**Kick-off: driverless pallet stacker, 1.4 t**

Our customers run small warehouses. They want pallets taken from goods-in to shelving at night without a driver, and without wires, tape or reflectors in the building. By day, a person on foot must be able to take over and drive the same truck. We plan 150 a year.

**Load**
- 1400 kg, centred 600 mm from the fork face.
- Plastic pallets of 1200 x 800 x 150 mm, entered from the short end. They are open underneath. Two tunnels run from 60 to 304 mm either side of the centreline, 100 mm high.
- The fork top must reach 2600 mm, within 30 s of leaving the floor.

**Size**
- At most 2200 mm long (forks included, parked), 900 mm wide, and 2450 mm high with the forks down, because of doors.
- At most 1200 kg with battery, because of upper floors.

**Duty**
- At least 1.1 m/s when travelling laden with the load low.
- Ten pallets an hour to the top shelf, for three hours between charges. Customers have 24 V chargers and want to be able to swap batteries.

**Site**
- Dry and indoors, 5 to 40 °C.
- Concrete with steps and dips of up to 5 mm under any wheel, and dock plates of up to 3 %.

**Safety**
- ISO 3691-4. People walk in the same aisles. They must be able to stop the truck from either side and from the fork end.

**Cost**
- Aim for a works cost of 24,000 euros per truck, and at most 100,000 euros for all tooling together.

Processes and suppliers are open. Please come back with a layout, the load cases and an honest list of weak spots.

# The design

**1. What the load asks for**

The load weighs 1400 x 9.81 = 13.7 kN. Its centre lies 600 mm ahead of the fork face, and the mast rollers stand 135 mm behind that face. The moment on the mast is 13.7 x 0.735 = 10.1 kN m. This figure sizes mast, rollers and carriage. The pallet's open underside is what makes a light truck possible.

**2. Legs under the load, no counterweight**

- A counterbalanced truck loses. Forks of 1150 mm leave 1050 mm of body. Even 1200 kg acting 0.5 m behind a front axle gives 600 kg m, against about 980 kg m from the load.
- Two legs therefore run into the pallet's tunnels, and the forks nest over them. The load's centre then lies 45 mm on the truck's side of the bogie pivots.
- Each fork is an inverted channel, 180 x 60 mm. Its top is at 90 mm when lowered, 10 mm under the pallet's entry height. The 84 mm load rollers stand in windows in its top.
- With about 1750 kg on the load rollers, each leg takes 8.6 kN at 730 mm: 6.3 kN m. Two 25 x 55 mm bars alone would see 250 MPa. Webs above and below close them to a box, with about 105 MPa.
- Four rollers in two rocking bogies share the load, about 440 kg each against a rating of 600 kg.

**3. Forks that stay slim**

Half the load at 600 mm gives 4.1 kN m at the fork face. The plain 10 mm channel would reach about 228 MPa. A 10 x 25 mm bar inside each flange brings it to 130 MPa and leaves 6.5 mm beside the leg. The noses taper and slope down to find the pallet.

**4. Two mast stages to pass the door**

- The carriage's upper rollers stand 425 mm above the fork top. A single-stage mast reaching 2600 mm would be over 3 m high. Two nested stages of 1400 mm each lift the fork top to 2890 mm.
- Drawn channels of 100 x 60 x 14 mm carry 5.05 kN m each: 71 MPa, and under 80 MPa at the tapped holes. The guide rollers also bend the flanges, pressing 27 mm out from the web; that stress is still to be worked out, above all near the channels' ends.
- The guide rollers are 380 mm apart: 10.1 / 0.38 / 2 = 13.3 kN each, against a rating of 45 kN.
- Two 40 mm plunger rams push the inner mast, and two leaf chains double the motion. With about 120 kg of carriage and forks and 164 kg of inner mast, the rams lift 2 x (1400 + 120) + 164 = 3200 kg, or 31.4 kN. Over 2513 mm² that is 12.5 MPa, within the 16 MPa pump.
- 8 litres a minute moves the rams at 53 mm/s and the forks at 106 mm/s.
- A 3.3 m column as slim as the rod would buckle at 24 kN. Each rod carries 15.7 kN. The tubes are clamped 1.69 m up, so only 1.67 m is free: that buckles at about 93 kN.
- Closed valves hold the load. Each ram's base also needs a burst valve, which isn't in the model yet: the pipe coupling fills the port, so it must be made deeper.

**5. One wheel that drives and steers**

- Two fixed drive wheels would drag sideways in every turn, as the load rollers don't swivel. Two steered ones would need a second motor, gearbox and inverter, which works against the cost aim. One centred 248 mm wheel turns 90 degrees each way.
- The motor stands upright over the wheel, which keeps the truck short. A spur stage of 61:19 and a bevel stage of 47:6 give 25.1:1. At 1.3 m/s the motor turns at about 2500 rpm.
- Rolling 2450 kg at 2 % takes 480 N. The unit gives 90 / 0.124 = 726 N continuously and 2.26 kN at peak.
- Turning the tyre on the spot takes roughly 0.7 x 5 kN x 25 mm = 90 N m. The steering servo gives 54 x 90 / 17 = 286 N m before losses.
- A sprung caster stands each side. Its spring gives about 1 kN and lets it move 8 mm up or down, so a dip doesn't unload the drive wheel.

**6. Finding its way and taking over**

- With no marks in the building, the truck steers by a lidar on a tube hoop. It sits high enough for rays 15 degrees below level to clear the lowered mast.
- Two scanners watch the rear corners. A third looks ahead under forks raised 300 mm. With the forks lower, the truck creeps forks first at 0.3 m/s, behind a sensor in each fork tip.
- Above a fork height of 500 mm, a switch and a draw-wire encoder hold it to 0.3 m/s.
- A tilt sensor under the battery guards the raised load. From 1.5 % of lean it allows no lifting above 500 mm and no driving with the forks higher, only lowering. One leg on a 5 mm step leans the truck 5 / 390 = 1.3 %, which must not stop a lift; about 4 % tips a fully raised load.
- For the person on foot there is a short tiller with electric steering. It drives only between 13 and 57 degrees of pitch. Above and below that, the truck brakes. Its pivot stands 100 mm behind the column. At 85 mm the upright tiller would pass the cabinet by about 12 mm, which can pinch fingers; at 100 mm about 27 mm stay free, against the 25 mm of ISO 13854.
- There are three emergency stops: one on each side of the top deck, and one on the mast's far side, 1.6 m up, for people coming from the fork end.

**7. Supply**

The 24 V, 210 Ah battery holds 5.0 kWh, of which 4.0 kWh is usable. Ten lifts of 25 s at 3.6 kW take about 0.3 kWh an hour. I estimate 0.6 for driving and 0.2 for electronics. The battery slides out sideways on acetal strips and charges through a window in its door. The inverter is held to 60 A while the pump runs. With 20 A for steering, the total is then 230 A, under the 250 A fuse. A steering peak of 60 A takes it to 270 A for a moment, which a strip fuse carries.

**8. Processes that fit 150 trucks and the tooling limit**

- Chassis plates, forks and sheet covers: laser-cut steel, bent and welded, with no press tools. Mast channels and leg bars are sawn.
- Drive deck: the slewing bearing's seat and the steering motor's pilot are milled in one set-up after welding. This holds the gears' 160.5 mm centre distance.
- Gear case: sand-cast iron round one core. It needs draft and a parting plane through the axle.
- Pins, stubs, spacers and the rams' end pieces: turned.
- Gears: hobbed and hardened. The lapped bevel set is bought.
- Tooling money goes to the case pattern, the battery lid's forming tool, and moulds for the column cowl and two head shells. Paddles and yoke cap are laser sintered and need no tool.
- Bought: motors, brake, wheels, bearings, seals, chains, power pack, battery, controllers and sensors.

**9. Leads that move**

- The motor leads hang in a loop that allows the full steering travel.
- The carriage's sensor lead runs over the sheave beside one chain.
- The tip sensors' leads lie in tubes welded inside the forks.
- The tiller's leads pass down its hollow column and get their plugs after threading.

**Assembly**

1. Weld the chassis with the outer mast. Weld the inner mast, the carriage and the hoop each on its own. Machine the chassis's seats, then paint.
2. Fit bogies and casters.
3. Stand the rams on their seats, connect the pipes, and lower in the inner mast with its carriage. Anchor the chains.
4. Fit controls, power pack and the bench-built tiller.
5. Raise the bench-built drive unit into the deck, then add the steering motor.
6. Slide in the battery. Fit covers, hoop, cabinet and sensors.
7. Bleed the rams, equalise the chains, and calibrate steering, fork height and tilt sensor.

**Service**

- The rear panels slide out sideways.
- At full lock, a key reaches the wheel screws through the skirt.
- One 2 mm caster shim comes out for each 2 mm of tyre wear.

**Check against the brief**

| Target | Verdict |
|---|---|
| 1400 kg at 600 mm | Met for legs, forks and rollers by the sums above: at most 130 MPa, where even S235 steel yields at 225 MPa. Not yet shown for the mast channels, whose flanges may need to be thicker; carriage, top beam and welds to be tested under a proof load |
| Pallet entry | Met on a level floor: 10 mm in height, 19 mm at each fork's outer side. To be tested over 5 mm steps, which can use up most of the height |
| Fork top 2600 mm in 30 s | Met: 2890 mm; about 24 s to 2600 mm |
| 2200 x 900 x 2450 mm | Met: 2010 x 800 x 2192 mm, tiller and lidar included |
| 1200 kg | Met by estimate: 1050 kg |
| 1.1 m/s laden | Met at 1.3 m/s; in automatic, forks first, only with the forks 300 mm up |
| Three hours | To be tested; about three and a half by the sum above. Ten pallets an hour leave six minutes for each, to be timed on a customer's routes |
| 24 V charging and battery swap | Met: the 200 x 535 mm battery slides out through a 206 x 542 mm opening. The trolley to take it is still to be designed |
| 5 mm steps and dips | Met for wheel travel, under one wheel at a time: casters move 8 mm, bogies rock 4 degrees. Missed for starting laden with a load roller against a step: that takes about 4.3 x 0.54 = 2.3 kN plus rolling drag, above the 2.26 kN peak. The drive unit needs more pull, and its tyre's grip for that must be worked out. Missed if a caster meets a step while the drive wheel is in a dip: that takes 10 mm, and with one leg up and the other down 10 x 265 / 390 = 7 mm more. Longer caster travel would let a raised load lean further, so this waits for the sprung drive unit named under the weak spots. Missed too for lifting above 500 mm with one leg on a step and the other in a dip: that leans the truck 10 / 390 = 2.6 %, and the tilt sensor blocks it. It also stops a truck that meets such a spot with its forks in a shelf, where they can't be lowered clear; a safe way to free it is still to be worked out |
| 3 % dock plates | Met for driving with the load low: needs 1.2 kN of 2.26 kN peak. That is above the continuous 726 N, so it holds for short plates, not long ramps. No high lifting there, as 3 % crosswise nearly tips a fully raised load. The tilt sensor blocks lifting above 500 mm there, and stops a truck that arrives with its forks higher, but still lets it lower them |
| 5 to 40 °C | To be tested; the computer's cabinet has a filter fan |
| No wires, tape or reflectors | To be tested; the lidar is there for it |
| Manual driving | Met for steering: 75 degrees of tiller swing turn the wheel its full 90. Changeover from automatic to be tested |
| Stops | Met at both sides. Missed for someone at the fork tips: the mast's stop is 1.4 m away, reached only from beside the load. A radio emergency stop must be added for everyone who walks the aisles; it costs money and needs charging. Still to be worked out is how a truck watches several transmitters, so that a flat or distant one stops it and one in the charger doesn't. The buyer must also agree that everyone wears one |
| ISO 3691-4 | Missed while a raised load tips at about 0.04 g, too little near people, and while the rams lack burst valves; the rest to be tested |
| Cost and tooling | Not costed: both sums must be worked out from quotes for 150 trucks a year. One drive wheel, cut-and-bent steel and few moulds serve it |

**Weak spots, still open**

- Laden at full height, the truck is estimated to tip sideways at only about 0.04 g. Hence the speed limit there, and a tilt test before release. That is too little near people: the casters must be fixed and the drive unit sprung instead, far enough to keep its wheel pressed down on 5 mm steps and dips. Still to be worked out are a guide that keeps the wheel upright and the steering gears in mesh, and how hard the springs must press. The tilt test must show that the casters then carry enough to hold the truck, on such steps too.
- The raised mast hides part of the lidar's view ahead. Whether the rest is enough to steer by in a narrow aisle must be worked out; if not, a second lidar is needed.
- The inner channels under the top beam are estimated to last about 1.4 million rated lifts. At ten an hour, day and night, that is 16 years, unless the flange bending still to be worked out shortens it.
- A person leaning 900 N on the lowered grips sinks them by an estimated 4.9 mm. The stress in arm, yoke and deck tongue is to be worked out, and the weakest made thicker if it would stay bent.

The model that follows lacks the sprung drive unit, the radio stop and the burst valves. All three hold up its release, as they guard people and keep weight on the only braked wheel.

design.py (build123d, millimetres) builds the pieces and their assembly, and ends with product, the parts list, where each made piece names the folder of its shop programs. Part 1 of 7:

FILE: design.py
"""Driverless 1.4 t pallet stacker: a two-stage mast, forks over two legs, one steered drive wheel, and a lidar kit on a hoop.

x runs from the fork tips to the drive end, and is 0 at the front of the mast. Heights on the mast hold for lowered forks.
"""

import math
from functools import cache

from build123d import *


SIDES = (-1, 1)  # near, far
UP, DOWN, REAR, FRONT, FAR, NEAR = (0, 0, 1), (0, 0, -1), (1, 0, 0), (-1, 0, 0), (0, 1, 0), (0, -1, 0)
ON_BASE = (Align.CENTER, Align.CENTER, Align.MIN)

# Metric threads (ISO 261), clearance holes (ISO 273) and heads
PITCH = {3: 0.5, 4: 0.7, 5: 0.8, 6: 1, 8: 1.25, 10: 1.5, 12: 1.75, 14: 2, 16: 2}
CLEAR = {3: 3.4, 4: 4.5, 5: 5.5, 6: 6.6, 8: 9, 10: 11, 12: 13.5, 14: 15}
CAP_HEAD = {3: (5.5, 2.5), 4: (7, 3), 5: (8.5, 4), 6: (10, 5), 8: (13, 6), 10: (16, 8), 12: (18, 10)}  # diameter, key
BUTTON_HEAD = {3: (5.7, 1.65, 2), 4: (7.6, 2.2, 2.5), 5: (9.5, 2.75, 3), 6: (10.5, 3.3, 4), 8: (14, 4.4, 5)}  # diameter, height, key
SUNK_HEAD = 2.24  # ISO 10642 head over thread diameter
CLINCH, CLINCH_H = {4: (5.4, 7.9)}, 2  # self-clinching nuts: hole, body
FINE_PITCH = 1.5  # hydraulic ports and the ram gland
LEAD_IN = 0.5
BALL_PRESS, CUP_PRESS = 0.024, 0.06  # how much smaller the seats of outer rings are
BUSH_PRESS = 0.04  # a wrapped bush is made this much larger than its seat
# Bearings: bore, outside, width
B6005, B6204, B3206, B30205, B30207 = (25, 47, 12), (20, 47, 14), (30, 62, 23.8), (25, 52, 16.25), (35, 72, 18.25)
# Taper roller bearings: width of the cup, width of the cone, small and large radius of the cup's raceway
TAPER = {B30205: (13, 15, 20.5, 23.7), B30207: (15, 17, 29, 32.7)}
CUP_W, CONE_W = TAPER[B30207][:2]
LAY_CUP_W, LAY_CONE_W = TAPER[B30205][:2]
# Circlips DIN 471 and DIN 472: groove diameter, groove width, thickness, lug height
SHAFT_CLIP = {16: (15.2, 1.1, 1, 3.7), 25: (23.9, 1.3, 1.2, 4.4), 30: (28.6, 1.6, 1.5, 5)}
BORE_CLIP = {52: (55, 2.15, 2, 6.7), 62: (65, 2.15, 2, 7.3)}
# Keys DIN 6885: width, height, depth in the shaft, depth in the hub
KEY = {16: (5, 5, 3, 2.3), 19: (6, 6, 3.5, 2.8), 20: (6, 6, 3.5, 2.8), 35: (10, 8, 5, 3.3)}

# Housing
WALL_T, WALL_Y, WALL_Z, WALL_TOP = 6, 392, 35, 745
NOSE_X, NOSE_R = 100, 65  # the wall's front corner wraps round the ram
TAIL_X, TAIL_Y = 400, 70  # centre of the rear corners
TAIL_R = WALL_Y - TAIL_Y
SCOOP_X, SCOOP_Z, SCOOP_R = 118, 650, 50
BAY_X, BAY_KNEE, BAY_FLARE, BAY_Z, BAY_R = 460, 500, 20, 220, 60  # the open drive bay
SKIRT_T, SKIRT_X, SKIRT_TOP, SKIRT_RISE, SKIRT_Z = 8, 218, 180, 85, 40
INSIDE_Y = WALL_Y - WALL_T
BASE_Z, BASE_T = 77, 20
FLOOR_Z = BASE_Z + BASE_T
BULKHEAD_T, FRONT_BULKHEAD_X, REAR_BULKHEAD_X, PIPE_GAP_Z = 10, 120, 336, 160
BAY_WALL_X = REAR_BULKHEAD_X + BULKHEAD_T
DECK_Z, DECK_T, DECK_HOLE, DECK_ROOT_Y, DECK_TIP_Y = 348, 20, 200, 330, 120
DECK_TOP = DECK_Z + DECK_T
TOP_T, TONGUE_Y, TONGUE_REACH, TONGUE_R, TONGUE_ROOT_R = 15, 49, 46, 45, 12  # the tongue carries the tiller, and fills its cowl
TOP_Z = WALL_TOP - TOP_T
PANEL_X, PANEL_T, PANEL_Y, PANEL_SEAM = 455, 2, 378, 1  # two halves, which slide out sideways
PANEL_FOOT, PANEL_FOOT_Y, PANEL_FOOT_SCREW = 26, (90, 290), (471, 120)
PANEL_SLOT, PANEL_SLOT_PITCH, PANEL_SLOTS, PANEL_VENTS = (130, 7), 16, 6, [(210, 454), (210, 654)]
RAIL_T, RAIL_W = 6, 30
PANEL_SCREW_Y, PANEL_SCREW_Z = 366, (400, 552, 705)
PORT_Z, PORT_D = 545, 60  # cable way to the drive bay
WELL_Z, WELL_TOP, WELL_NOTCH_X, WELL_NOTCH_H = 182, 724, 380, 44  # the battery slides out through the far wall
WELL_DOOR_X, WELL_DOOR_Z, WELL_DOOR_T, WELL_KEEPER_W = (102, 396), (206, 738), 3, 166
WELL_DOOR_SCREWS = [(x, z) for x in (111, 387) for z in (225, 420, 620)]
PLUG_WINDOW, WELL_SLOT, WELL_SLOT_PITCH, WELL_SLOTS, WELL_SLOT_Z = (160, 260), (180, 9), 15, 4, 690
WHEEL_KEY_D = 30  # at full lock a key reaches the wheel's screws through the skirt
LID_H, LID_T, LID_RIM, LID_END, LID_R, LID_DRAFT, LID_SCREW_Y = 27, 3.2, 14, 52, 16, 10, 370
LID_GRIP_AT, LID_GRIP_D, LID_GRIP_DEEP = (-47, 13), 16, 16  # a finger hole in its near end
LID_VENT_D, LID_VENT_PITCH, LID_VENTS = 10, 30, (5, 20)  # with the door's slots, 140 cm2 for the charging gas, to EN 62485-3
GUARD_X, GUARD_T, GUARD_Y, GUARD_Z, GUARD_TOP, GUARD_R = 742, 3, 160, 165, 585, 36
GUARD_LIP_X, GUARD_LIP_H, GUARD_CHEEK_X = 665, 60, 705
GUARD_SCREWS = [(y, z) for half, z in ((50, 200), (80, DECK_Z + DECK_T / 2)) for y in (-half, half)]
BOSS_D = 20
DECK_WAY_D, WALL_WAY_D, LOOM_Y = 26, 36, 360  # cable ways through the drive deck and through 10 mm plate
LOOM_X = BAY_WALL_X + 30

# Legs, load rollers and casters
FORK_Y, LEG_TIP_X, LEG_Z, LEG_W, LEG_MITRE = 195, -860, 22, 25, 25
WHEELBASE, STEER_X = 1285, 555
BOGIE_X, BOGIE_PITCH = STEER_X - WHEELBASE, 110
ROLLER_D, ROLLER_W, SHIM_T = 84, 58, 1
LINK_T, LINK_H, AXLE_D, SPRING_PIN_D = 8, 40, 20, 4
LINK_Y = ROLLER_W / 2 + SHIM_T
LEG_GAP = LINK_Y + LINK_T + 0.5  # half the room between a leg's two bars
LEG_WEB_T, LEG_WEB_X = 15, -610  # a web above and one below close each leg to a box
CASTER_X, CASTER_Y, CASTER_D, CASTER_W, CASTER_H, CASTER_TRAIL = 455, 265, 115, 55, 142, 35
CASTER_STUD, CASTER_STUD_L, CASTER_HEXAGON, CASTER_SHIMS, CASTER_SHIM_T = 16, 25, 50, 3, 2
# Each caster is sprung with 1 kN, so the drive wheel keeps the rest of the load on an uneven floor.
CASTER_TRAVEL, SPRING_WIRE, SPRING_D, SPRING_COILS, SPRING_FREE, SPRING_L = 8, 8, 64, 4.5, 99, 80
STEM_D, STEM_END_D, STEM_FLANGE_D, STEM_FLANGE_T, STEM_BUSH, STEM_WASHER = 30, 25, 70, 12, (34, 20), (44, 4)
CASTER_GUIDE_D, CASTER_SPIGOT_D, CASTER_GUIDE_TOP, STEM_BORE_STOCK, SHELF_T, SHELF_Y, SHELF_END_X = 46, 44, 285, 0.4, 15, 205, 495
STEM_Z = CASTER_H + CASTER_SHIMS * CASTER_SHIM_T
SPRING_Z = STEM_Z + STEM_FLANGE_T
SHELF_Z = SPRING_Z + SPRING_L

# Mast
CHANNEL_D, CHANNEL_W, CHANNEL_T = 100, 60, 14  # drawn mast profile; its tracks stay bare and are greased
MAST_Y, INNER_Y, OUTER_TOP, INNER_TOP = 300, 236, 1955, 1960
STROKE, MAST_UP = 1400, 60  # the forks rise twice as far
BAND_Z, BAND_H, BAND_X, BAND_T, BAND_R = 1585, 275, 190, 8, 16
BAND_RIB_Z, BAND_RIB_T, BAND_RIB_X, BAND_RIB_Y = 1840, 12, 145, 205
STAY_Z, STAY_H = 590, 140
BEAM_T, BEAM_L, BEAM_Y, BEAM_CHEEK_T, BEAM_CHEEK_H = 25, 160, 367, 10, 57
TIE_T, TIE_H, TIE_Y, TIE_Z = 12, 120, INNER_Y - 10, (FLOOR_Z + 70, 1000)
BEAM_RIB_H, BEAM_RIB_CHORD = 200, 66
# A cam on the inner mast stands before the mast switch only while the fork top is under LOW_LIFT
LOW_LIFT, HEIGHT_CAM, HEIGHT_CAM_Z, HEIGHT_CAM_L = 500, 12, 237, 230
MAST_SWITCH, MAST_SWITCH_GAP, MAST_SWITCH_HOLES = (18, 40), 4, (14, 32)
GUIDE_Z, GUIDE_D, GUIDE_W, GUIDE_BORE = (135, 515), 71.6, 38, 30  # the rollers come in steps of 0.25, and are picked to suit the welded mast
STUB_COLLAR, STUB_COLLAR_D, STUB_END, STUB_SEAT = 4, 40, 4, 25
STUB_L = STUB_COLLAR + GUIDE_W + STUB_END
PAD_D, PAD_T, PAD_STEM, PAD_STEM_L = 28, 2.5, 12, 9
SHEAVE_X, SHEAVE_Z, SHEAVE_PITCH_R, SHEAVE_RIM_D, SHEAVE_W, SHEAVE_START = 85, 1885, 45, 98, 38, 1.5
CHAIN_Y, CHAIN_H, CHAIN_W, LUG_T, LUG_R = 110, 12, 22, 20, 35  # leaf chain LH0844
KEEPER_T, KEEPER_GAP, KEEPER_WRAP = 20, 3, 110
LUG_Y = CHAIN_Y + CHAIN_W / 2 + 3 + SHEAVE_START
HOSE_GROOVE_Y = CHAIN_Y - CHAIN_W / 2 - 6.5  # the carriage's sensor lead runs beside the chain
ANCHOR_T, ANCHOR_SHELF_X, ANCHOR_BAR_Z, ANCHOR_NUT_H, ANCHOR_FREE, SHELF_WAY_D = 20, 115, 180, 12.8, 22, 12
MESH_X, MESH_Y, MESH_Z, MESH_TOP, MESH_T, MESH_R = 156, 268, WALL_TOP + LID_H + 7, BAND_Z - 3, 2, 3  # it closes the mast from the battery lid to the band
MESH_FOOT, MESH_SHOULDER = (130, WALL_TOP + 8), (261, 1515)  # its sides reach down beside the lid, and end under the braces
MESH_SLOT, MESH_PITCH, MESH_COUNT, MESH_SCREW_Y, MESH_SCREW_Z = (76, 8), (84, 18), (6, 43), 291, (830, 1152, 1475)  # too narrow for a finger

# Rams
RAM_X, RAM_Y, RAM_D, RAM_WALL, ROD_D, RAM_TOP = 72, 335, 56, 5, 40, 1860
RAM_BASE_H, RAM_SPIGOT, RAM_PORT_Z, RAM_FLAT, RAM_CLAMP_Z, RAM_CLAMP_T = 44, 25, 20, 24, 1690, 10
NECK_D, NECK_H, GLAND_HEAD, GLAND_L, GLAND_THREAD = 64, 44, 28, 30, 52
GLAND_RING, ROD_SEAL, WIPER, GUIDE_RING = (50, 2.5), (50, 7), (48, 4), (43.1, 9.7)
WIPER_H, WIPER_MOUTH = 7, 46  # the lip of a 40 x 48 x 4/7 wiper stands out through the gland's mouth
COLLAR_D, COLLAR_H, COLLAR_RECESS, COLLAR_FLAT = 45.5, 20, 6, 1
STOP_TUBE_D, STOP_TUBE_WALL, STOP_TUBE_L = 44, 1.5, 200
BLEED_Z, BLEED_FLAT, BLEED_RING = -34, 31, (5, 9, 1)  # just under the gland
GLAND_Z = RAM_TOP - GLAND_HEAD
ROD_Z = GLAND_Z - GLAND_L - STROKE - STOP_TUBE_L - COLLAR_RECESS
PORT_THREAD, PORT_L, COUPLING_L, PIPE_D, PIPE_WALL, PIPE_R, PIPE_X, PIPE_IN = 14, 10, 24, 10, 1.5, 20, 162, 8
SPLITTER = (44, 56, 40)
SPLITTER_SCREWS = [(-15, y) for y in (-12, 12)]

# Carriage and forks
FORK_L, FORK_W, FORK_H, FORK_T, FORK_R, FORK_TOP, FORK_FACE_X = 1150, 180, 60, 10, 15, 90, -85
FORK_WINDOW, DOUBLER_T, FORK_WAY, FORK_WAY_D = (56, 70), 10, (-42, 68), 12
CONDUIT_D, CONDUIT_WALL, CONDUIT_END_X = 10, 2, -75
FORK_NOSE, FORK_TAPER, FORK_SLOPE, BOW_T, BOW_R, BOW_RISE = 150, 15, 8, 6, 14, 5  # the nose narrows from the full width and slopes down
TIP_SENSOR_D, TIP_SENSOR_L, TIP_SENSOR_Z, TIP_NUT = 12, 45, 47, (18, 6)
SENSOR_BOX_X, SENSOR_BOX = 32, (30, 70, 22)
PLATE_X, PLATE_T, PLATE_TOP, PLATE_BAR, PLATE_WAIST_Y, PLATE_SHOULDER, PLATE_WINDOW_Y = -25, 20, 652, 90, 220, 370, 145
HEEL_T, HEEL_TOP = 15, 270
PLATE_Y = FORK_Y + FORK_W / 2 + HEEL_T
CHEEK_Y, CHEEK_T, CHEEK_X, CHEEK_Z, CHEEK_TOP = 172, 15, 90, 102, 550
FLAG_T, FLAG_SCREW_Z, FLAG_EYE, EYE_TILT = 3, (180, 338), (-46, 335), 20
LOAD_CENTRE, PAYLOAD = 600, 1400
PALLET, PALLET_X, PALLET_ENTRY = (1200, 800, 150), -135, 100  # entry height of EN 13698-1: the lowered forks have 10 mm to spare
CARTON, CARTON_AT = (455, 450, 615), (-368, -165)

# Drive unit: the origin is on the floor under the steering axis
WHEEL_D, WHEEL_W, WHEEL_WEB, WHEEL_PCD, WHEEL_BOLTS, WHEEL_PILOT = 248, 75, (-30, -20), 80, 5, 50
AXLE_Z = WHEEL_D / 2
FLANGE_D, FLANGE_T, SEAL = 104, 12, (40, 62, 7)
SNOUT_Y, SNOUT_D, CUP_Y, FAR_CUP_Y, DRUM_Y, DRUM_D, DRUM_BORE, CASE_FACE_Y = -4, 96, 6, 122, 42, 176, 150, 118
COVER_T, COVER_SPIGOT, COVER_PCD, COVER_SCREWS, COVER_RING = 10, 8, 163, 4, (145, 3)
CROWN_TEETH, BEVEL_TEETH, BEVEL_MODULE, BEVEL_FACE, CROWN_END_Y, CROWN_KEY_L = 47, 6, 3, 22, 75, 45
SPUR_MODULE, PINION_TEETH, SPUR_TEETH, SPUR_Z, SPUR_W, SPUR_BORE, MOTOR_SHAFT_D = 2, 19, 61, 266, 18, 20, 16
LAY_Y = SPUR_MODULE * (PINION_TEETH + SPUR_TEETH) / 2  # the upright bevel shaft
LAY_CONE_Z, LAY_NECK_D, LAY_WAY_D = (204, 254), 72, 48  # its two taper roller bearings stand back to back
SPUR_RECESS, SPUR_WASHER = (30, 7), (8.4, 23, 4)  # an end screw clamps the spur wheel and both cones
CASE_UNDER, CASE_FLOOR, CASE_TOP, CASE_R, CASE_LOBE_R, CASE_WALL = 254, 261, 288, 100, 79, 13
CASE_RIBS, CASE_RIB_T, OIL_Z = [(53, 80), (104, 70)], 12, 274  # ribs: station, half width
CASE_LID_T, MOTOR_D, MOTOR_L, SHIELD_L, MOTOR_PILOT, MOTOR_PCD = 12, 150, 135, 32, 80, 110
MOTOR_RING, MOTOR_GROOVE, BREATHER, BREATHER_ANGLE, BREATHER_WAY = (125, 3), (4, 2.3), 8, 281, (5, 84)  # way: diameter, distance from the axis
CASE_LID_TOP = CASE_TOP + CASE_LID_T
MOTOR_TOP = CASE_LID_TOP + MOTOR_L
BRAKE_D, BRAKE_L, BRAKE_PCD, BRAKE_BORE, BRAKE_FLANGE_T, ENCODER_D, ENCODER_L = 128, 48.4, 112, 19, 6, 44, 14
BRAKE_Z = MOTOR_TOP + BRAKE_FLANGE_T
RING_MODULE, RING_TEETH, STEER_TEETH, RING_H, RING_RELIEF, RING_BORE = 3, 90, 17, 25, 5, 154
SLEW_BORE, SLEW_RACE, SLEW_D, SLEW_H, SLEW_INNER_PCD, SLEW_OUTER_PCD, SLEW_SCREWS = 160, 208, 256, 24, 182, 236, 8
SLEW_Z = CASE_LID_TOP + RING_H
SLEW_SEAT_D, SLEW_SEAT_DEEP = SLEW_D + 0.05, SLEW_Z + SLEW_H + 1 - DECK_Z
STEER_Y = RING_MODULE * (RING_TEETH + STEER_TEETH) / 2
STEER_FLANGE, STEER_HOLES, STEER_PILOT, STEER_SHAFT_D, STEER_HUB_D, STEER_HUB_L = 90, 70, 60, 20, 36, 24
STEER_RECESS, STEER_WASHER = (32, 6), (6.4, 30, 1.5)  # an end screw holds the pinion against the shaft's shoulder
STEER_RANGE, STEER_STOP, POST_R, POST_D = 90, 93, 156, 30
PINION_GUARD, PINION_GUARD_T = (35, 22, 45), 3  # reach round the pinion, reach toward the ring, height
BACKLASH = 0.07  # of the module

# Tiller
COLUMN_X, COLUMN_D, COLUMN_TOP, COLUMN_PILOT, COLUMN_PCD, COLUMN_END, COLUMN_BORE = 522, 76, 840, 52, 64, 708, 12
HUB_Z, SECTOR_D, SECTOR_T, SECTOR_PCD, SWING_LUG_ANGLE = 848, (38, 75), 6, 61, 30
SWING = 75  # its stops keep the grips clear of the hoop; the wheel follows by wire, and is then at its full 90 degrees
YOKE_Z, YOKE_T, YOKE_Y, YOKE_TOP = 861, 5, 31.5, 895
PIVOT_X, PIVOT_Z, PIVOT_D, PIVOT_EYE_R, PIVOT_BOSS_D = 100, 900, 16, 27, 22  # from the column, far enough for the upright tiller to pass the cabinet with room for fingers
TILLER_LEAN, TILLER_DROP, ARM, ARM_WALL, ARM_TAIL, ARM_L = 15, 65, (40, 50), 3, 24, 150
ARM_NOTCH, ARM_NOTCH_R, ARM_PAD, ARM_PAD_T, ARM_CAP_T, ARM_WAY = (40, 88), 8, (44, 50), 5, 6, (14, 14)
STRUT_CRANK, STRUT_ANGLE, STRUT_TOP, STRUT_PIN, STRUT_LUG_T, STRUT_BOSS_D = 22, 130, (-7, 132), 6, 5, 12  # gas spring
# A cam on the arm's tail closes the tiller switch only in the driving zone. In degrees of pitch; above and below it the truck brakes
DRIVE_ZONE, CAM_R, CAM_T, CAM_GAP = (13, 57), 34, 5, 2
TILLER_SWITCH, TILLER_SWITCH_ANGLE, TILLER_SWITCH_HOLES = (8, 30), 197, (13, 26)
MOULD_WALL, MOULD_DRAFT, SHUT_OFF_DRAFT = 3, 1.5, 3
# Sections: height, front, rear, half width, front radius, rear radius
COWL = [(600, -104, 55, 64, 12, 54), (680, -97, 53, 59, 13, 52), (WALL_TOP, -84, 51, 55, 16, 50), (790, -66, 48.5, 51, 28, 47),
        (822, -52, 46, 47, 37, 43), (COLUMN_TOP + 4, -44, 44, 44, 41, 41)]
COWL_SCREWS, COWL_OPEN_X = [(-68, y) for y in (-30, 30)], 474  # under the deck it is open in front
# The head's two shells part on a plane that leans back from the arm; x runs across it and y along it.
HEAD_ROOT, HEAD_LEAN, HEAD_SIDE_DRAFT = 122, 11, 4
# Sections: station, half width, height of the front shell, height of the rear shell, radius
HEAD = [(0, 32, 26, 26, 9), (44, 38, 34, 29, 12), (90, 49, 36, 39, 18), (141, 57, 37, 43, 21), (186, 57, 37, 36, 20), (227, 48, 32, 22, 16)]
GRIP_D, GRIP_AT, GRIP_REACH, GRIP_ROOT, GRIP_R, GRIP_WALL = 30, 181, 168, 80, 30, 4
PADDLE_X, PADDLE_W, THROTTLE, BELLY = 59, 14, (70, 36, 36), (26, 44)
HEAD_PLATE_T, HEAD_PLATE_END, BUTTONS, BUTTON_PANEL = 8, 162, [(0, 80), (0, 113), (0, 146)], (46, 111, 39)  # horn, lower and lift
HEAD_SCREWS = {"front": [(0, 48), (-33, 150), (33, 150)], "rear": [(0, 72), (-28, 122), (28, 122)]}

# Automation kit
HOOP_X, HOOP_Y, HOOP_D, HOOP_WALL, HOOP_TOP, HOOP_R = 370, 280, 25, 2, 1750, 75
FOOT, FOOT_T, FOOT_SCREW = (40, 104), 6, 36
CROSSBAR_Z, CROSSBAR_H, CROSSBAR_T, CROSSBAR_HOLES = (915, 1115, 1420), 30, 6, (35, 68)
CROWN_T, CROWN_W, CROWN_Z, CAMERA, CAMERA_Z = 4, 70, 1640, (52, 56, 84), 1690
LIDAR_Z, LIDAR_D, LIDAR_BANDS, LIDAR_PCD, LIDAR_PLATE_T = 2082, 116, (36, 50, 24), 88, 5
BRACE_Z, BRACE_T, BRACE_H, BRACE_FOOT_H, BRACE_SCREW = 1550, 4, 30, 60, 18
TAB, TAB_T, TAB_Y, DEVICE_STUD, DEVICE_NUT_H = (66, 30), 4, 245, 12, 6.8
STRAP_AT, STRAP_REACH = {-1: (950, 1300), 1: (1160, 1240)}, 20  # cable ties on the near and the far leg
AERIAL_Z, AERIAL_L, LAMP_Z, HORN_Z = 1650, 110, 1490, 1385
TRAY_T, TRAY_X, TRAY_Y, TRAY_TOP, TRAY_LIP = 4, 250, 55, 945, 22
RISER_X, RISER_D, RISER_H, RISER_SCREW, IMU = 335, 84, 40, 26, (110, 110, 76)
BOX, BOX_Z, BOX_T, BOX_R, BOX_LID_H, BOX_LAP = (180, 160, 413), 1090, 2, 2, 62, 24  # narrow enough for the upright tiller to swing round it
BOX_X = HOOP_X + HOOP_D / 2 + CROSSBAR_T
FAN_AT, FAN_HOLE, FAN_SCREWS, BOX_PORTS, GROMMET_D = (80, 150), 62, 60, [(62, 52), (106, 52)], 20
BOX_VENT_AT, BOX_SLOT, BOX_SLOT_PITCH, BOX_SLOTS = (100, 275), (120, 4), 20, 5
DISPLAY, DISPLAY_AT, DISPLAY_SCREWS = (150, 145, 13), (0, 276), (110, 100)
SCANNER_ANGLE, SCANNER, SCANNER_Z, SCANNER_SHELF_T, SCANNER_SCREWS = 52, 80, 62, 6, [(10, y) for y in (-28, 28)]
SCANNER_R = TAIL_R + SKIRT_T + SCANNER / 2 + 2
FORK_SCANNER_X = 42  # a third scanner, at the foot of the mast, looks ahead under the raised forks

# Supply and controls. Units on a wall: place (y, z), size (across, high, deep)
BATTERY, BATTERY_X, BEARER_X, BEARER_T, BEARER_H, BEARER_ARCH = (200, 650, 535), 233, (215, 305), 10, 80, (170, 55)
SLIDE_W, SLIDE_T, SLIDE_SINK, SLIDE_SCREW_Y = 15, 8, 1, (-280, 30, 340)
BATTERY_Z = FLOOR_Z + BEARER_H + SLIDE_T
SWITCH_AT, SWITCH_PLATE, STOP_Y, KEY_Y, RESET_Y = (402, 140), (92, 160, 2), 42, -8, -48
SWITCH_LIP = (62, 48)  # keeps knocks off the key
# Two more emergency stops: on the near side of the top deck, behind a guard, and on the far side of the mast band
STATION, STATION_SCREWS, STATION_GLAND = (68, 53), [(-20, -27), (20, 27)], (24, 22, 20)  # gland: diameter, length, height of its axis
DECK_STATION_AT, MAST_STATION_AT, STOP_GUARD_T, STOP_GUARD_H, STOP_WAY, STOP_WAY_D = (425, -228), (138, 1640), 2, 94, (400, 364), 12
PACK_AT, PACK_SCREWS, FILLER_AT, FILLER_D, FILLER_SLEEVE_L, FILLER_GRIP = (45, 652), [(0, -41), (0, 25)], (397, -170), 30, 21, 1
PLUG_Z, PLUG, PLUG_PAD_T = 515, (55, 135, 26), 8  # on the far end of the battery's tray
BATTERY_WAY, BATTERY_WAY_GAP, HOSE_WAY, SCANNER_WAY, HOSE_DROP, KIT_WAY = (366, 562), 26, (-115, 126), (115, 126), (425, -150), (400, -357)
SAFETY_AT, SAFETY = (314, 655), (68, 96, 90)
CONTROL_PLATE, CONTROL_Z = (680, 192, 8), 476
CONTROL_X = BAY_WALL_X + CONTROL_PLATE[2]
FUSE_AT, FUSE = (300, 0), (30, 110, 30)
CONTROL_FUSE_AT, STEERING_FUSE_AT, FUSE_HOLDER = (328, 0), (121, 0), (16, 50, 26)
CONTACTOR_AT, CONTACTOR = [(235, 0), (160, 0)], (56, 80, 52)
INVERTER_AT, INVERTER = (20, -10), (180, 130, 50)
SERVO_DRIVE_AT, SERVO_DRIVE = (-135, -10), (100, 120, 40)
BOARD_AT, BOARD, BOARD_CORNER_R, BOARD_HOLES, BOARD_HOLE_D, STANDOFF_H = (-262, 0), (120, 90, 1.6), 3, (110, 80), 3.2, 10
BOARD_PLUGS = {name: (y, z) for z, row in ((35, dict(kit=-40, bus=-22, tiller=0, stop=19, key=31, valve=43)), (-35, dict(safety=-40, horn=-22, drives=14, line=30, pump=42)))
               for name, y in row.items()}
COMPUTER_AT, COMPUTER = (0, 310), (120, 140, 60)
CONVERTER_AT, CONVERTER = (0, 87), (110, 70, 35)
RADIO_AT, RADIO = (0, 181), (100, 60, 26)
EAR, EAR_T = 14, 3  # mounting ears above and below each unit
WIRE_ENCODER_AT, WIRE_ENCODER = (50, -75), (56, 70, 58)
TILT_SENSOR_AT, TILT_SENSOR = (260, -300), (60, 60, 34)  # on the base plate, between the battery's bearers


# ---------------------------------------------------------------- drawing aids

def aim(at, way, across=None):
    """A place whose z axis points along way."""
    return Location(Plane(at, across or ((0, 1, 0) if abs(way[0]) == 1 else (1, 0, 0)), way))


def polar(radius, angle):
    return radius * math.cos(math.radians(angle)), radius * math.sin(math.radians(angle))


def circle_of(diameter, count, start=0):
    return [polar(diameter / 2, start + 360 * k / count) for k in range(count)]


def corners_of(length, width):
    return [(a * length / 2, b * width / 2) for a in SIDES for b in SIDES]


def outline(*corners):
    """A sketch through corners (u, v), or (u, v, radius) where one is rounded."""
    area = sum(a[0] * b[1] - a[1] * b[0] for a, b in zip(corners, corners[1:] + corners[:1]))
    with BuildSketch() as sketch:
        Polygon(*[c[:2] for c in (corners if area > 0 else corners[::-1])], align=None)
        for u, v, *radius in corners:
            if radius and radius[0]:
                fillet(sketch.vertices().sort_by_distance((u, v, 0))[0], radius[0])
    return sketch.sketch


def both_sides(*half):
    """Corners of one half, followed by their mirror images in the v axis."""
    return *half, *[(-c[0], *c[1:]) for c in half[::-1]]


def strip(thickness, radius, *corners):
    """The section of a bent sheet whose middle runs through the corners, with that inside radius."""
    with BuildLine(Plane.XY, mode=Mode.PRIVATE) as middle:
        FilletPolyline(*corners, radius=radius + thickness / 2)
    path = middle.wire()
    skins = [path.offset_2d(thickness / 2, side=side, closed=False) for side in (Side.LEFT, Side.RIGHT)]
    ends = [sorted((skin @ 0, skin @ 1), key=lambda p: (p - path @ 0).length) for skin in skins]
    return Face(Wire([*skins[0].edges(), *skins[1].edges(), *[Edge.make_line(a, b) for a, b in zip(*ends)]]))


def spin(*corners):
    """Revolves a section of (radius, z) corners about z."""
    revolve(Plane.XZ * outline(*corners), Axis.Z)


def disc(diameter, z0, z1, at=(0, 0), mode=Mode.ADD):
    with Locations((*at, z0)):
        Cylinder(diameter / 2, z1 - z0, align=ON_BASE, mode=mode)


def block(x0, x1, y0, y1, z0, z1, radius=0, mode=Mode.ADD):
    """A block between those planes, with its upright edges rounded."""
    extrude(Plane.XY.offset(z0) * outline((x0, y0, radius), (x1, y0, radius), (x1, y1, radius), (x0, y1, radius)), z1 - z0, dir=UP, mode=mode)


def pierce(diameter, points):
    """Round holes in the sketch."""
    with Locations(*points):
        Circle(diameter / 2, mode=Mode.SUBTRACT)


def drafted(diameter, z0, z1, at, mode=Mode.ADD):
    """A pin or boss of that diameter at z0, which widens toward z1 by the draft."""
    radii = diameter / 2, diameter / 2 + abs(z1 - z0) * math.tan(math.radians(MOULD_DRAFT))
    with Locations((*at, min(z0, z1))):
        Cone(*(radii if z0 < z1 else radii[::-1]), abs(z1 - z0), align=ON_BASE, mode=mode)


def drill(diameter, depth, places, point=False):
    """Holes down the z axis of each place; a blind one ends in the drill's point."""
    with Locations(*places):
        Cylinder(diameter / 2, depth, align=(Align.CENTER, Align.CENTER, Align.MAX), mode=Mode.SUBTRACT)
        if point:
            with Locations((0, 0, -depth)):
                Cone(0, diameter / 2, 0.3 * diameter, align=(Align.CENTER, Align.CENTER, Align.MAX), mode=Mode.SUBTRACT)


def tap(size, depth, places, pitch=None):
    """Blind threads, with the core hole three pitches deeper."""
    pitch = pitch or PITCH[size]
    drill(size, depth, places)
    drill(round(size - pitch, 1), depth + 3 * pitch, places, point=True)


def countersink(size, places, below=0):
    """For a head that lies flush, or so far below the face."""
    r = SUNK_HEAD * size / 2 + below
    with Locations(*places):
        Cone(0, r, r, align=(Align.CENTER, Align.CENTER, Align.MAX), mode=Mode.SUBTRACT)


def bent_wall(plan, view, thickness, inside):
    """An upright sheet whose outer face follows the plan's edges and shows that outline from the side. Its cut edges are square to it."""
    limit = extrude(Plane.XZ * view, WALL_Y + 10, both=True, mode=Mode.PRIVATE)
    for edge in plan:
        for skin in Face.extrude(edge, (0, 0, WALL_TOP + 10)).intersect(limit).faces():
            outward = skin.normal_at().dot(skin.center() - Vector(inside)) > 0
            add(Solid.thicken(skin, -thickness if outward else thickness))


def hexagon(across_flats, z0, z1, mode=Mode.ADD):
    with BuildSketch() as flat:
        RegularPolygon(across_flats / 2, 6, major_radius=False)
    extrude(Plane.XY.offset(z0) * flat.sketch, z1 - z0, mode=mode)


def shaft_keyway(diameter, z, length):
    """A keyseat on +x, with its middle at z."""
    width, _, depth, _ = KEY[diameter]
    with BuildSketch() as slot:
        SlotOverall(length, width, rotation=90)
    extrude(Plane.YZ.offset(diameter / 2 - depth) * Pos(0, z) * slot.sketch, depth + 1, mode=Mode.SUBTRACT)


def key_place(diameter, z):
    return aim((diameter / 2 - KEY[diameter][2], 0, z), REAR, UP)


def hub_keyway(diameter, z0, z1):
    width, _, _, depth = KEY[diameter]
    block(0, diameter / 2 + depth, -width / 2, width / 2, z0, z1, mode=Mode.SUBTRACT)


def gear_outline(module, teeth):
    """Involute teeth of 20 degrees, the first on +x."""
    pitch_r, pressure = module * teeth / 2, math.radians(20)
    base, root, tip = pitch_r * math.cos(pressure), pitch_r - 1.25 * module, pitch_r + module

    def half(r):
        roll = math.acos(min(base / r, 1))
        return math.degrees((math.pi - BACKLASH) / (2 * teeth) + math.tan(pressure) - pressure - math.tan(roll) + roll)

    start, edges = max(base, root), []
    radii = [start + (tip - start) * f for f in (0, 0.1, 0.3, 0.6, 1)]
    for k in range(teeth):
        middle, step = 360 * k / teeth, 360 / teeth
        for s in SIDES:
            edges.append(Edge.make_spline([Vector(polar(r, middle + s * half(r))) for r in radii]))
            if start > root:
                edges.append(Edge.make_line(polar(root, middle + s * half(start)), polar(start, middle + s * half(start))))
        edges.append(Edge.make_three_point_arc(*[polar(tip, middle + s * half(tip)) for s in (-1, 0, 1)]))
        edges.append(Edge.make_three_point_arc(*[polar(root, middle + a) for a in (half(start), step / 2, step - half(start))]))
    return Face(Wire(edges))


def flowing(rows, wall=0):
    """A solid lofted through sections (height, front, rear, half width, front radius, rear radius), less a wall."""
    with BuildPart() as body:
        loft([Plane.XY.offset(z) * outline((x0 + wall, wall - y, r0 - wall), (x1 - wall, wall - y, r1 - wall), (x1 - wall, y - wall, r1 - wall), (x0 + wall, y - wall, r0 - wall))
              for z, x0, x1, y, r0, r1 in rows])
    return body.part


# ---------------------------------------------------------------- standard parts

def shank(size, length):
    end = min(0.12 * size, 0.6)
    return (0, -length), (size / 2 - end, -length), (size / 2, end - length)


@cache
def make_cap_screw(size, length):
    head, key = CAP_HEAD[size]
    with BuildPart() as screw:  # ISO 4762
        spin(*shank(size, length), (size / 2, 0), (head / 2, 0), (head / 2, 0.9 * size), (head / 2 - 0.1 * size, size), (0, size))
        hexagon(key, 0.45 * size, size, Mode.SUBTRACT)
    return screw.part


@cache
def make_button_screw(size, length):
    head, high, key = BUTTON_HEAD[size]
    with BuildPart() as screw:  # ISO 7380
        spin(*shank(size, length), (size / 2, 0), (head / 2, 0), (head / 2, 0.3 * high), (0.28 * head, high, 0.4 * size), (0, high))
        hexagon(key, 0.4 * high, high, Mode.SUBTRACT)
    return screw.part


@cache
def make_sunk_screw(size, length):
    with BuildPart() as screw:  # ISO 10642
        spin(*shank(size, length), (size / 2, (1 - SUNK_HEAD) * size / 2), (SUNK_HEAD * size / 2, 0), (0, 0))
        hexagon(BUTTON_HEAD[size][2], -0.44 * size, 0, Mode.SUBTRACT)
    return screw.part


@cache
def make_set_screw(size, length):
    with BuildPart() as screw:  # ISO 4026
        spin(*shank(size, length), (size / 2, 0), (0, 0))
        hexagon(size / 2, -size / 2, 0, Mode.SUBTRACT)
    return screw.part


@cache
def make_tapping_screw(length):
    with BuildPart() as screw:  # 3.5 mm, pan head
        spin((0, -length), (0.35, -length), (1.75, 2.8 - length), (1.75, 0), (3.3, 0), (3.3, 1.7), (2.25, 2.9), (0, 2.9))
        for a, b in ((1.8, 0.4), (0.4, 1.8)):
            block(-a, a, -b, b, 1.4, 2.9, mode=Mode.SUBTRACT)
    return screw.part


@cache
def make_nut(size, across_flats, height):
    with BuildPart() as nut:
        hexagon(across_flats, 0, height)
        disc(size, 0, height, mode=Mode.SUBTRACT)
    return nut.part


@cache
def make_clinch_nut(size):
    hole, body = CLINCH[size]
    with BuildPart() as nut:
        spin((size / 2, -0.9), (hole / 2, -0.9), (hole / 2, 0), (body / 2, 0), (body / 2, CLINCH_H), (size / 2, CLINCH_H))
    return nut.part


@cache
def make_thumb_screw():
    with BuildPart() as screw:  # DIN 653 M4 x 10
        spin(*shank(4, 10), (2, 0), (7.6, 0), (8, 0.4), (8, 3.1), (7.6, 3.5), (0, 3.5))
        with PolarLocations(8, 46):
            Box(0.6, 0.6, 8, rotation=(0, 0, 45), mode=Mode.SUBTRACT)
    return screw.part


@cache
def make_ring(bore, outside, width):
    """Washers, shims, plain bushes and seals."""
    with BuildPart() as ring:
        disc(outside, 0, width)
        disc(bore, 0, width, mode=Mode.SUBTRACT)
    return ring.part


@cache
def make_dowel(diameter, length):
    with BuildPart() as pin:  # ISO 2338
        disc(diameter, 0, length)
        chamfer(pin.edges().filter_by(GeomType.CIRCLE), diameter / 10)
    return pin.part


@cache
def make_spring_pin(length):
    with BuildPart() as pin:  # ISO 8752
        disc(SPRING_PIN_D, 0, length)
        chamfer(pin.edges().filter_by(GeomType.CIRCLE), 0.3)
        disc(0.6 * SPRING_PIN_D, 0, length, mode=Mode.SUBTRACT)
        block(0, SPRING_PIN_D, -0.2, 0.2, 0, length, mode=Mode.SUBTRACT)
    return pin.part


@cache
def make_key(diameter, length):
    width, high = KEY[diameter][:2]
    with BuildPart() as key:  # DIN 6885 A
        with BuildSketch():
            SlotOverall(length, width)
        extrude(amount=high)
        chamfer([edge for face in key.faces().filter_by(Axis.Z) for edge in face.edges()], 0.3 if width < 10 else 0.5)
    return key.part


@cache
def make_shaft_circlip(diameter):
    groove, _, thick, lug = SHAFT_CLIP[diameter]
    with BuildPart() as clip:  # DIN 471
        with BuildSketch():
            with Locations((0, 0.14 * lug)):
                Circle(groove / 2 + 0.55 * lug)
            add(outline((-5.5, 0), (5.5, 0), (5.5, -diameter), (-5.5, -diameter)))
            Circle(groove / 2 + lug, mode=Mode.INTERSECT)
            Circle(groove / 2, mode=Mode.SUBTRACT)
            Rectangle(3.6, diameter, align=(Align.CENTER, Align.MAX), mode=Mode.SUBTRACT)
            pierce(1.7, [(s * 3.6, -(groove + 0.8 * lug) / 2) for s in SIDES])
        extrude(amount=thick)
    return clip.part


@cache
def make_bore_circlip(diameter):
    groove, _, thick, lug = BORE_CLIP[diameter]
    with BuildPart() as clip:  # DIN 472
        with BuildSketch():
            Circle(groove / 2)
            with Locations((0, -0.14 * lug)):
                Circle(groove / 2 - 0.58 * lug, mode=Mode.SUBTRACT)
            with Locations((0, (lug - groove) / 2 + 0.5)):
                Rectangle(20, lug)
            Circle(groove / 2, mode=Mode.INTERSECT)
            Rectangle(8, groove, align=(Align.CENTER, Align.MAX), mode=Mode.SUBTRACT)
            pierce(2.5, [(s * 7, 0.7 * lug - groove / 2) for s in SIDES])
        extrude(amount=thick)
    return clip.part


@cache
def make_e_clip():
    with BuildPart() as clip:  # DIN 6799, 5 mm groove
        add(make_ring(5, 11, 0.7))
        block(0, 6, -2.05, 2.05, 0, 0.7, mode=Mode.SUBTRACT)
    return clip.part


@cache
def make_o_ring(bore, cord):
    with BuildPart() as ring:
        Torus((bore + cord) / 2, cord / 2)
    return ring.part


def race_of(bore, outside):
    return bore + 0.32 * (outside - bore)


@cache
def make_inner_ring(bore, outside, width):
    return make_ring(bore, race_of(bore, outside), width)


@cache
def make_outer_ring(bore, outside, width):
    """With its balls and shields."""
    race, shield = race_of(bore, outside) / 2 + 0.05, (outside - 0.3 * (outside - bore)) / 2
    with BuildPart() as ring:
        spin((race, 0.3), (shield, 0.3), (shield, 0), (outside / 2, 0, 0.6), (outside / 2, width, 0.6), (shield, width), (shield, width - 0.3), (race, width - 0.3))
    return ring.part


@cache
def make_taper_cup(bearing):
    width, _, small, large = TAPER[bearing]
    with BuildPart() as cup:  # z = 0 is its back
        spin((small, 0), (bearing[1] / 2, 0, 1), (bearing[1] / 2, width), (large, width))
    return cup.part


@cache
def make_taper_cone(bearing):
    (bore, _, back), (cup, width, small, large) = bearing, TAPER[bearing]
    r, rollers = bore / 2, [(small + (large - small) * z / cup - 0.05, z) for z in (2.5, cup - 0.5)]
    with BuildPart() as cone:  # with its rollers
        spin((r, back - width), (1.28 * r, back - width), (1.28 * r, 2.5), *rollers, (1.44 * r, cup + 1), (1.44 * r, back), (r, back, 1))
    return cone.part


@cache
def make_lead_bush(hole, bore, length):
    with BuildPart() as bush:
        spin((bore / 2, 0), (hole / 2 + 0.1, 0), (hole / 2 + 0.1, length), (hole / 2 + 2, length), (hole / 2 + 2, length + 2, 0.8), (bore / 2, length + 2))
    return bush.part


@cache
def make_grommet(hole):
    """For 2 mm sheet, which lies from z = 0 down."""
    with BuildPart() as grommet:
        spin((hole / 2 - 2.5, -4), (hole / 2 + 2.5, -4, 0.8), (hole / 2 + 2.5, -2), (hole / 2, -2), (hole / 2, 0), (hole / 2 + 2.5, 0), (hole / 2 + 2.5, 2, 0.8), (hole / 2 - 2.5, 2))
    return grommet.part


# ---------------------------------------------------------------- chassis

def housing_plan(x0, x1):
    """What lies inside the side walls, between two stations."""
    front, rear, nose, tail = NOSE_X - NOSE_R + WALL_T, TAIL_X + TAIL_R - WALL_T, NOSE_R - WALL_T, TAIL_R - WALL_T
    with BuildSketch() as plan:
        add(outline((front, -INSIDE_Y, nose), (rear, -INSIDE_Y, tail), (rear, INSIDE_Y, tail), (front, INSIDE_Y, nose)))
        add(outline((x0, -WALL_Y), (x1, -WALL_Y), (x1, WALL_Y), (x0, WALL_Y)), mode=Mode.INTERSECT)
    return plan.sketch


def corner_place(side, radius, z):
    """On a rear corner, with x pointing outward through the scanner."""
    return Location((TAIL_X, side * TAIL_Y, z), (0, 0, side * (90 - SCANNER_ANGLE))) * Pos(radius, 0, 0)


SCANNER_LEAD_Z, SCANNER_LEAD_HOLE = SCANNER_Z + 22, 12
WHEEL_KEY_WAY = aim((TAIL_X + TAIL_R + SKIRT_T, WHEEL_PCD / 2, AXLE_Z), REAR)


@cache
def side_wall():
    """As it stands on the far side."""
    front, rear = NOSE_X - NOSE_R, TAIL_X + TAIL_R
    with BuildPart() as wall:
        with BuildLine(mode=Mode.PRIVATE) as plan:
            Line((front, MAST_Y), (front, WALL_Y - NOSE_R))
            CenterArc((NOSE_X, WALL_Y - NOSE_R), NOSE_R, 180, -90)
            Line((NOSE_X, WALL_Y), (TAIL_X, WALL_Y))
            CenterArc((TAIL_X, TAIL_Y), TAIL_R, 90, -90)
            Line((rear, TAIL_Y), (rear, 0))
        view = outline((0, WALL_Z), (SKIRT_X - 12, WALL_Z, 6), (SKIRT_X, SKIRT_RISE, 6), (TAIL_X - 10, SKIRT_Z), (rear + 10, SKIRT_Z), (rear + 10, BAY_Z),
                       (BAY_X + BAY_FLARE, BAY_Z, BAY_R), (BAY_X, BAY_KNEE), (BAY_X, WALL_TOP), (SCOOP_X, WALL_TOP), (SCOOP_X, SCOOP_Z, SCOOP_R), (0, SCOOP_Z))
        bent_wall(plan.edges(), view, WALL_T, (TAIL_X / 2, 0, 0))
        drill(SCANNER_LEAD_HOLE, 3 * WALL_T, [corner_place(1, TAIL_R + WALL_T, SCANNER_LEAD_Z) * Rot(0, 90, 0)])
    return wall.part


@cache
def make_side_wall_far():
    front, (low, high) = FRONT_BULKHEAD_X + BULKHEAD_T, (BATTERY_WAY[1] + s * WELL_NOTCH_H / 2 for s in SIDES)
    with BuildPart() as wall:
        add(side_wall())
        with BuildSketch(Plane.XZ.offset(-WALL_Y)):  # the battery's way out, with a notch into which the truck's leads are swung aside
            add(outline((front, WELL_Z, 6), (REAR_BULKHEAD_X, WELL_Z, 6), (REAR_BULKHEAD_X, low, 6), (WELL_NOTCH_X, low, 12), (WELL_NOTCH_X, high, 12), (REAR_BULKHEAD_X, high, 6),
                        (REAR_BULKHEAD_X, WELL_TOP, 6), (front, WELL_TOP, 6)))
            with Locations(*WELL_DOOR_SCREWS):
                Circle(3)
        extrude(amount=WALL_T, mode=Mode.SUBTRACT)
        drill(WHEEL_KEY_D, SKIRT_T + WALL_T, [WHEEL_KEY_WAY])
    return wall.part


@cache
def make_side_wall_near():
    with BuildPart() as wall:
        add(side_wall())
        mirror(about=Plane.XZ, mode=Mode.REPLACE)
    return wall.part


@cache
def make_battery_door():
    (front, rear), (low, high), t = WELL_DOOR_X, WELL_DOOR_Z, WELL_DOOR_T
    y, z = WALL_Y + t / 2, low - 1.5 * t
    with BuildPart() as door:
        with BuildSketch(Plane.XZ.offset(-WALL_Y)):
            add(outline((front, low, 6), (rear, low, 6), (rear, high, 6), (SCOOP_X + 2, high, 6), (SCOOP_X + 2, SCOOP_Z + 10, 20), (front, SCOOP_Z - 10, 6)))
            pierce(CLEAR[6], WELL_DOOR_SCREWS)
            with Locations((BATTERY_X, PLUG_Z)):  # through this window the truck's plug is pulled and the charger's is put in
                RectangleRounded(*PLUG_WINDOW, 15, mode=Mode.SUBTRACT)
            with Locations((BATTERY_X, WELL_SLOT_Z)):
                with GridLocations(1, WELL_SLOT_PITCH, 1, WELL_SLOTS):
                    SlotOverall(*WELL_SLOT, mode=Mode.SUBTRACT)
        extrude(amount=-t)
        extrude(Plane.YZ.offset(BATTERY_X) * strip(t, t, (y, low + 10), (y, z), (BATTERY[1] / 2 + 1, z)), WELL_KEEPER_W / 2, both=True)  # keeps the battery in
    return door.part

@cache
def make_skirt():
    y, rear = WALL_Y + SKIRT_T / 2, TAIL_X + TAIL_R + SKIRT_T / 2
    with BuildPart() as skirt:
        extrude(strip(SKIRT_T, TAIL_R, (SKIRT_X, -y), (rear, -y), (rear, y), (SKIRT_X, y)), SKIRT_TOP, dir=UP)
        with BuildSketch(Plane.XZ):
            add(outline((SKIRT_X, SKIRT_RISE, 6), (TAIL_X - 10, SKIRT_Z), (rear + 10, SKIRT_Z), (rear + 10, SKIRT_TOP), (SKIRT_X, SKIRT_TOP, 12)))
        extrude(amount=y + SKIRT_T, both=True, mode=Mode.INTERSECT)
        drill(SCANNER_LEAD_HOLE, 3 * SKIRT_T, [corner_place(s, TAIL_R + 2 * SKIRT_T, SCANNER_LEAD_Z) * Rot(0, 90, 0) for s in SIDES])
        drill(WHEEL_KEY_D, SKIRT_T, [WHEEL_KEY_WAY])
    return skirt.part


WIRE_ENCODER_SCREWS = [(WIRE_ENCODER_AT[0] + s * (WIRE_ENCODER[1] + EAR) / 2, WIRE_ENCODER_AT[1]) for s in SIDES]


@cache
def make_base_plate():
    with BuildPart() as plate:
        with BuildSketch():
            add(housing_plan(0, BAY_WALL_X))
            add(outline((0, -MAST_Y), (NOSE_X, -MAST_Y), (NOSE_X, MAST_Y), (0, MAST_Y)))
            pierce(RAM_SPIGOT, [(RAM_X, s * RAM_Y) for s in SIDES])
            pierce(6, [(PIPE_X + x, y) for x, y in SPLITTER_SCREWS])
            pierce(5, WIRE_ENCODER_SCREWS + ears_of(TILT_SENSOR_AT, TILT_SENSOR))
            pierce(CLEAR[5], [(FORK_SCANNER_X - x, y) for x, y in SCANNER_SCREWS])
        extrude(amount=BASE_T)
    return plate.part


MAST_SWITCH_Y, MAST_SWITCH_Z = INNER_Y + MAST_SWITCH_GAP, HEIGHT_CAM_Z + (LOW_LIFT - FORK_TOP) / 2
MAST_SWITCH_SCREWS = [(MAST_SWITCH_Y + back, MAST_SWITCH_Z) for back in MAST_SWITCH_HOLES]


@cache
def make_front_bulkhead():
    with BuildPart() as plate:
        with BuildSketch():
            add(outline(*both_sides((INSIDE_Y, PIPE_GAP_Z), (INSIDE_Y, WALL_TOP))))
            pierce(CLEAR[5], MAST_SWITCH_SCREWS)
        extrude(amount=BULKHEAD_T)
        countersink(5, [(y, z, BULKHEAD_T) for y, z in MAST_SWITCH_SCREWS])
        tap(4, 8, [aim((s * LID_SCREW_Y, WALL_TOP, BULKHEAD_T / 2), FAR) for s in SIDES])
    return plate.part


def ears_of(at, size):
    """Where a wall unit's two screws are."""
    return [(at[0], at[1] + s * (size[1] + EAR) / 2) for s in SIDES]


CONTROL_SCREWS = corners_of(CONTROL_PLATE[0] - 24, CONTROL_PLATE[1] - 24)


@cache
def make_rear_bulkhead():
    with BuildPart() as plate:
        with BuildSketch():
            add(outline(*both_sides((INSIDE_Y, FLOOR_Z), (INSIDE_Y, WALL_TOP))))
            pierce(6, [(y, CONTROL_Z + z) for y, z in CONTROL_SCREWS])
            pierce(8, [(PACK_AT[0] + y, PACK_AT[1] + z) for y, z in PACK_SCREWS])
            pierce(5, ears_of(SAFETY_AT, SAFETY))
            pierce(WALL_WAY_D, [BATTERY_WAY, HOSE_WAY, SCANNER_WAY])
            with Locations(BATTERY_WAY):  # open to the edge, so that the leads lift out with their bush
                Rectangle(WALL_WAY_D, BATTERY_WAY_GAP, align=(Align.MIN, Align.CENTER), mode=Mode.SUBTRACT)
        extrude(amount=BULKHEAD_T)
        tap(4, 8, [aim((s * LID_SCREW_Y, WALL_TOP, BULKHEAD_T / 2), FAR) for s in SIDES])
    return plate.part


SLEW_OUTER_SCREWS = circle_of(SLEW_OUTER_PCD, SLEW_SCREWS, 180 / SLEW_SCREWS)
DECK_WAYS = [HOSE_DROP, *[(LOOM_X, s * LOOM_Y) for s in SIDES]]
PANEL_FOOT_SCREWS = [(PANEL_FOOT_SCREW[0], s * PANEL_FOOT_SCREW[1]) for s in SIDES]


@cache
def make_drive_deck():
    with BuildPart() as deck:
        with BuildSketch():
            add(housing_plan(BAY_WALL_X, PANEL_X))
            add(outline((PANEL_X, -DECK_ROOT_Y), (GUARD_X, -DECK_TIP_Y, 20), (GUARD_X, DECK_TIP_Y, 20), (PANEL_X, DECK_ROOT_Y)))
            pierce(DECK_WAY_D, DECK_WAYS)
            pierce(5, PANEL_FOOT_SCREWS)
            with Locations((STEER_X, 0)):
                Circle(DECK_HOLE / 2, mode=Mode.SUBTRACT)
                pierce(CLEAR[8], SLEW_OUTER_SCREWS)
                with Locations((0, STEER_Y)):
                    Circle(STEER_PILOT / 2, mode=Mode.SUBTRACT)
                    pierce(6, corners_of(STEER_HOLES, STEER_HOLES))
        extrude(amount=DECK_T)
        disc(SLEW_SEAT_D, 0, SLEW_SEAT_DEEP, (STEER_X, 0), Mode.SUBTRACT)  # this seat and the motor's pilot fix the centre distance of the steering gears
        tap(8, 16, [aim((GUARD_X, y, DECK_T / 2), REAR) for y, _ in GUARD_SCREWS[2:]])
    return deck.part


COLUMN_SCREWS = circle_of(COLUMN_PCD, 4, 45)
READER_SCREWS = [(-44, s * 8) for s in SIDES]
SWITCH_SCREWS = corners_of(SWITCH_PLATE[0] - 16, SWITCH_PLATE[1] - 16)


@cache
def make_top_deck():
    edge, tip = BAY_X - 1, COLUMN_X + TONGUE_REACH
    with BuildPart() as deck:
        with BuildSketch() as plan:
            add(housing_plan(BAY_WALL_X, edge))
            add(outline((PANEL_X, -TONGUE_Y), (tip, -TONGUE_Y, TONGUE_R), (tip, TONGUE_Y, TONGUE_R), (PANEL_X, TONGUE_Y)))
            fillet([plan.vertices().sort_by_distance((edge, s * TONGUE_Y, 0))[0] for s in SIDES], TONGUE_ROOT_R)
            with Locations((COLUMN_X, 0)):
                Circle(COLUMN_PILOT / 2 + 0.1, mode=Mode.SUBTRACT)
                pierce(CLEAR[6], COLUMN_SCREWS)
                pierce(5, COWL_SCREWS)
                pierce(4, READER_SCREWS)
            with Locations(SWITCH_AT):
                RectangleRounded(SWITCH_PLATE[0] - 30, SWITCH_PLATE[1] - 30, 6, mode=Mode.SUBTRACT)
                pierce(4, SWITCH_SCREWS)
            pierce(8, [(HOOP_X, s * HOOP_Y + t * FOOT_SCREW) for s in SIDES for t in SIDES])
            pierce(WALL_WAY_D, [KIT_WAY, FILLER_AT])
            pierce(STOP_WAY_D, [STOP_WAY])
            with Locations(DECK_STATION_AT):
                pierce(4, STATION_SCREWS)
        extrude(amount=TOP_T)
    return deck.part


RAIL_Y = TAIL_Y + math.sqrt((TAIL_R - WALL_T) ** 2 - (PANEL_X - TAIL_X) ** 2)


@cache
def make_panel_rail():
    with BuildPart() as rail:
        with BuildSketch():
            add(outline((RAIL_Y - RAIL_W, DECK_TOP), (RAIL_Y, DECK_TOP), (RAIL_Y, TOP_Z), (RAIL_Y - RAIL_W, TOP_Z)))
            pierce(5, [(PANEL_SCREW_Y, z) for z in PANEL_SCREW_Z])
        extrude(amount=RAIL_T / 2, both=True)
    return rail.part


@cache
def make_rear_panel_far():
    x, z, low, seam = PANEL_X + PANEL_T / 2, DECK_TOP + PANEL_T / 2, DECK_TOP + 2 * PANEL_T, PANEL_SEAM / 2
    with BuildPart() as panel:
        with BuildSketch(Plane.YZ.offset(PANEL_X)):
            add(outline((seam, low), (PANEL_Y, low, 5), (PANEL_Y, TOP_Z - 1, 5), (seam, TOP_Z - 1)))
            pierce(CLEAR[5], [(PANEL_SCREW_Y, z) for z in PANEL_SCREW_Z])
            pierce(PORT_D, [(0, PORT_Z)])
            with Locations(*PANEL_VENTS):
                with GridLocations(1, PANEL_SLOT_PITCH, 1, PANEL_SLOTS):
                    SlotOverall(*PANEL_SLOT, mode=Mode.SUBTRACT)
        extrude(amount=PANEL_T)
        extrude(Plane.XZ.offset(-PANEL_FOOT_Y[0]) * strip(PANEL_T, PANEL_T, (x, low + 10), (x, z), (PANEL_X + PANEL_FOOT, z)), PANEL_FOOT_Y[1] - PANEL_FOOT_Y[0], dir=FAR)
        drill(CLEAR[5], PANEL_T, [(*PANEL_FOOT_SCREW, DECK_TOP + PANEL_T)])
    return panel.part


@cache
def make_rear_panel_near():
    with BuildPart() as panel:
        add(make_rear_panel_far())
        mirror(about=Plane.XZ, mode=Mode.REPLACE)
    return panel.part


@cache
def make_mast_stay():
    with BuildPart() as stay:
        with BuildSketch():
            Rectangle(CHANNEL_W - 12, STAY_H)
        extrude(amount=FRONT_BULKHEAD_X - CHANNEL_D)
    return stay.part


@cache
def make_battery_bearer():
    seat, horn, (span, arch) = -BATTERY[1] / 2 - 0.5, BEARER_H + 50, BEARER_ARCH
    with BuildPart() as bearer:
        with BuildSketch():
            add(outline((seat - 20, 0), (-span, 0), (-span, arch, 15), (span, arch, 15), (span, 0), (INSIDE_Y, 0), (INSIDE_Y, BEARER_H), (seat, BEARER_H), (seat, horn, 4), (seat - 20, horn, 4)))
        extrude(amount=BEARER_T / 2, both=True)
        tap(4, 12, [aim((y, BEARER_H, 0), FAR) for y in SLIDE_SCREW_Y])
    return bearer.part


@cache
def make_battery_slide():
    with BuildPart() as slide:
        block(-SLIDE_W / 2, SLIDE_W / 2, -BATTERY[1] / 2, INSIDE_Y - 1, 0, SLIDE_T)
        drill(CLEAR[4], SLIDE_T, [(0, y, SLIDE_T) for y in SLIDE_SCREW_Y])
        countersink(4, [(0, y, SLIDE_T) for y in SLIDE_SCREW_Y], SLIDE_SINK)
    return slide.part
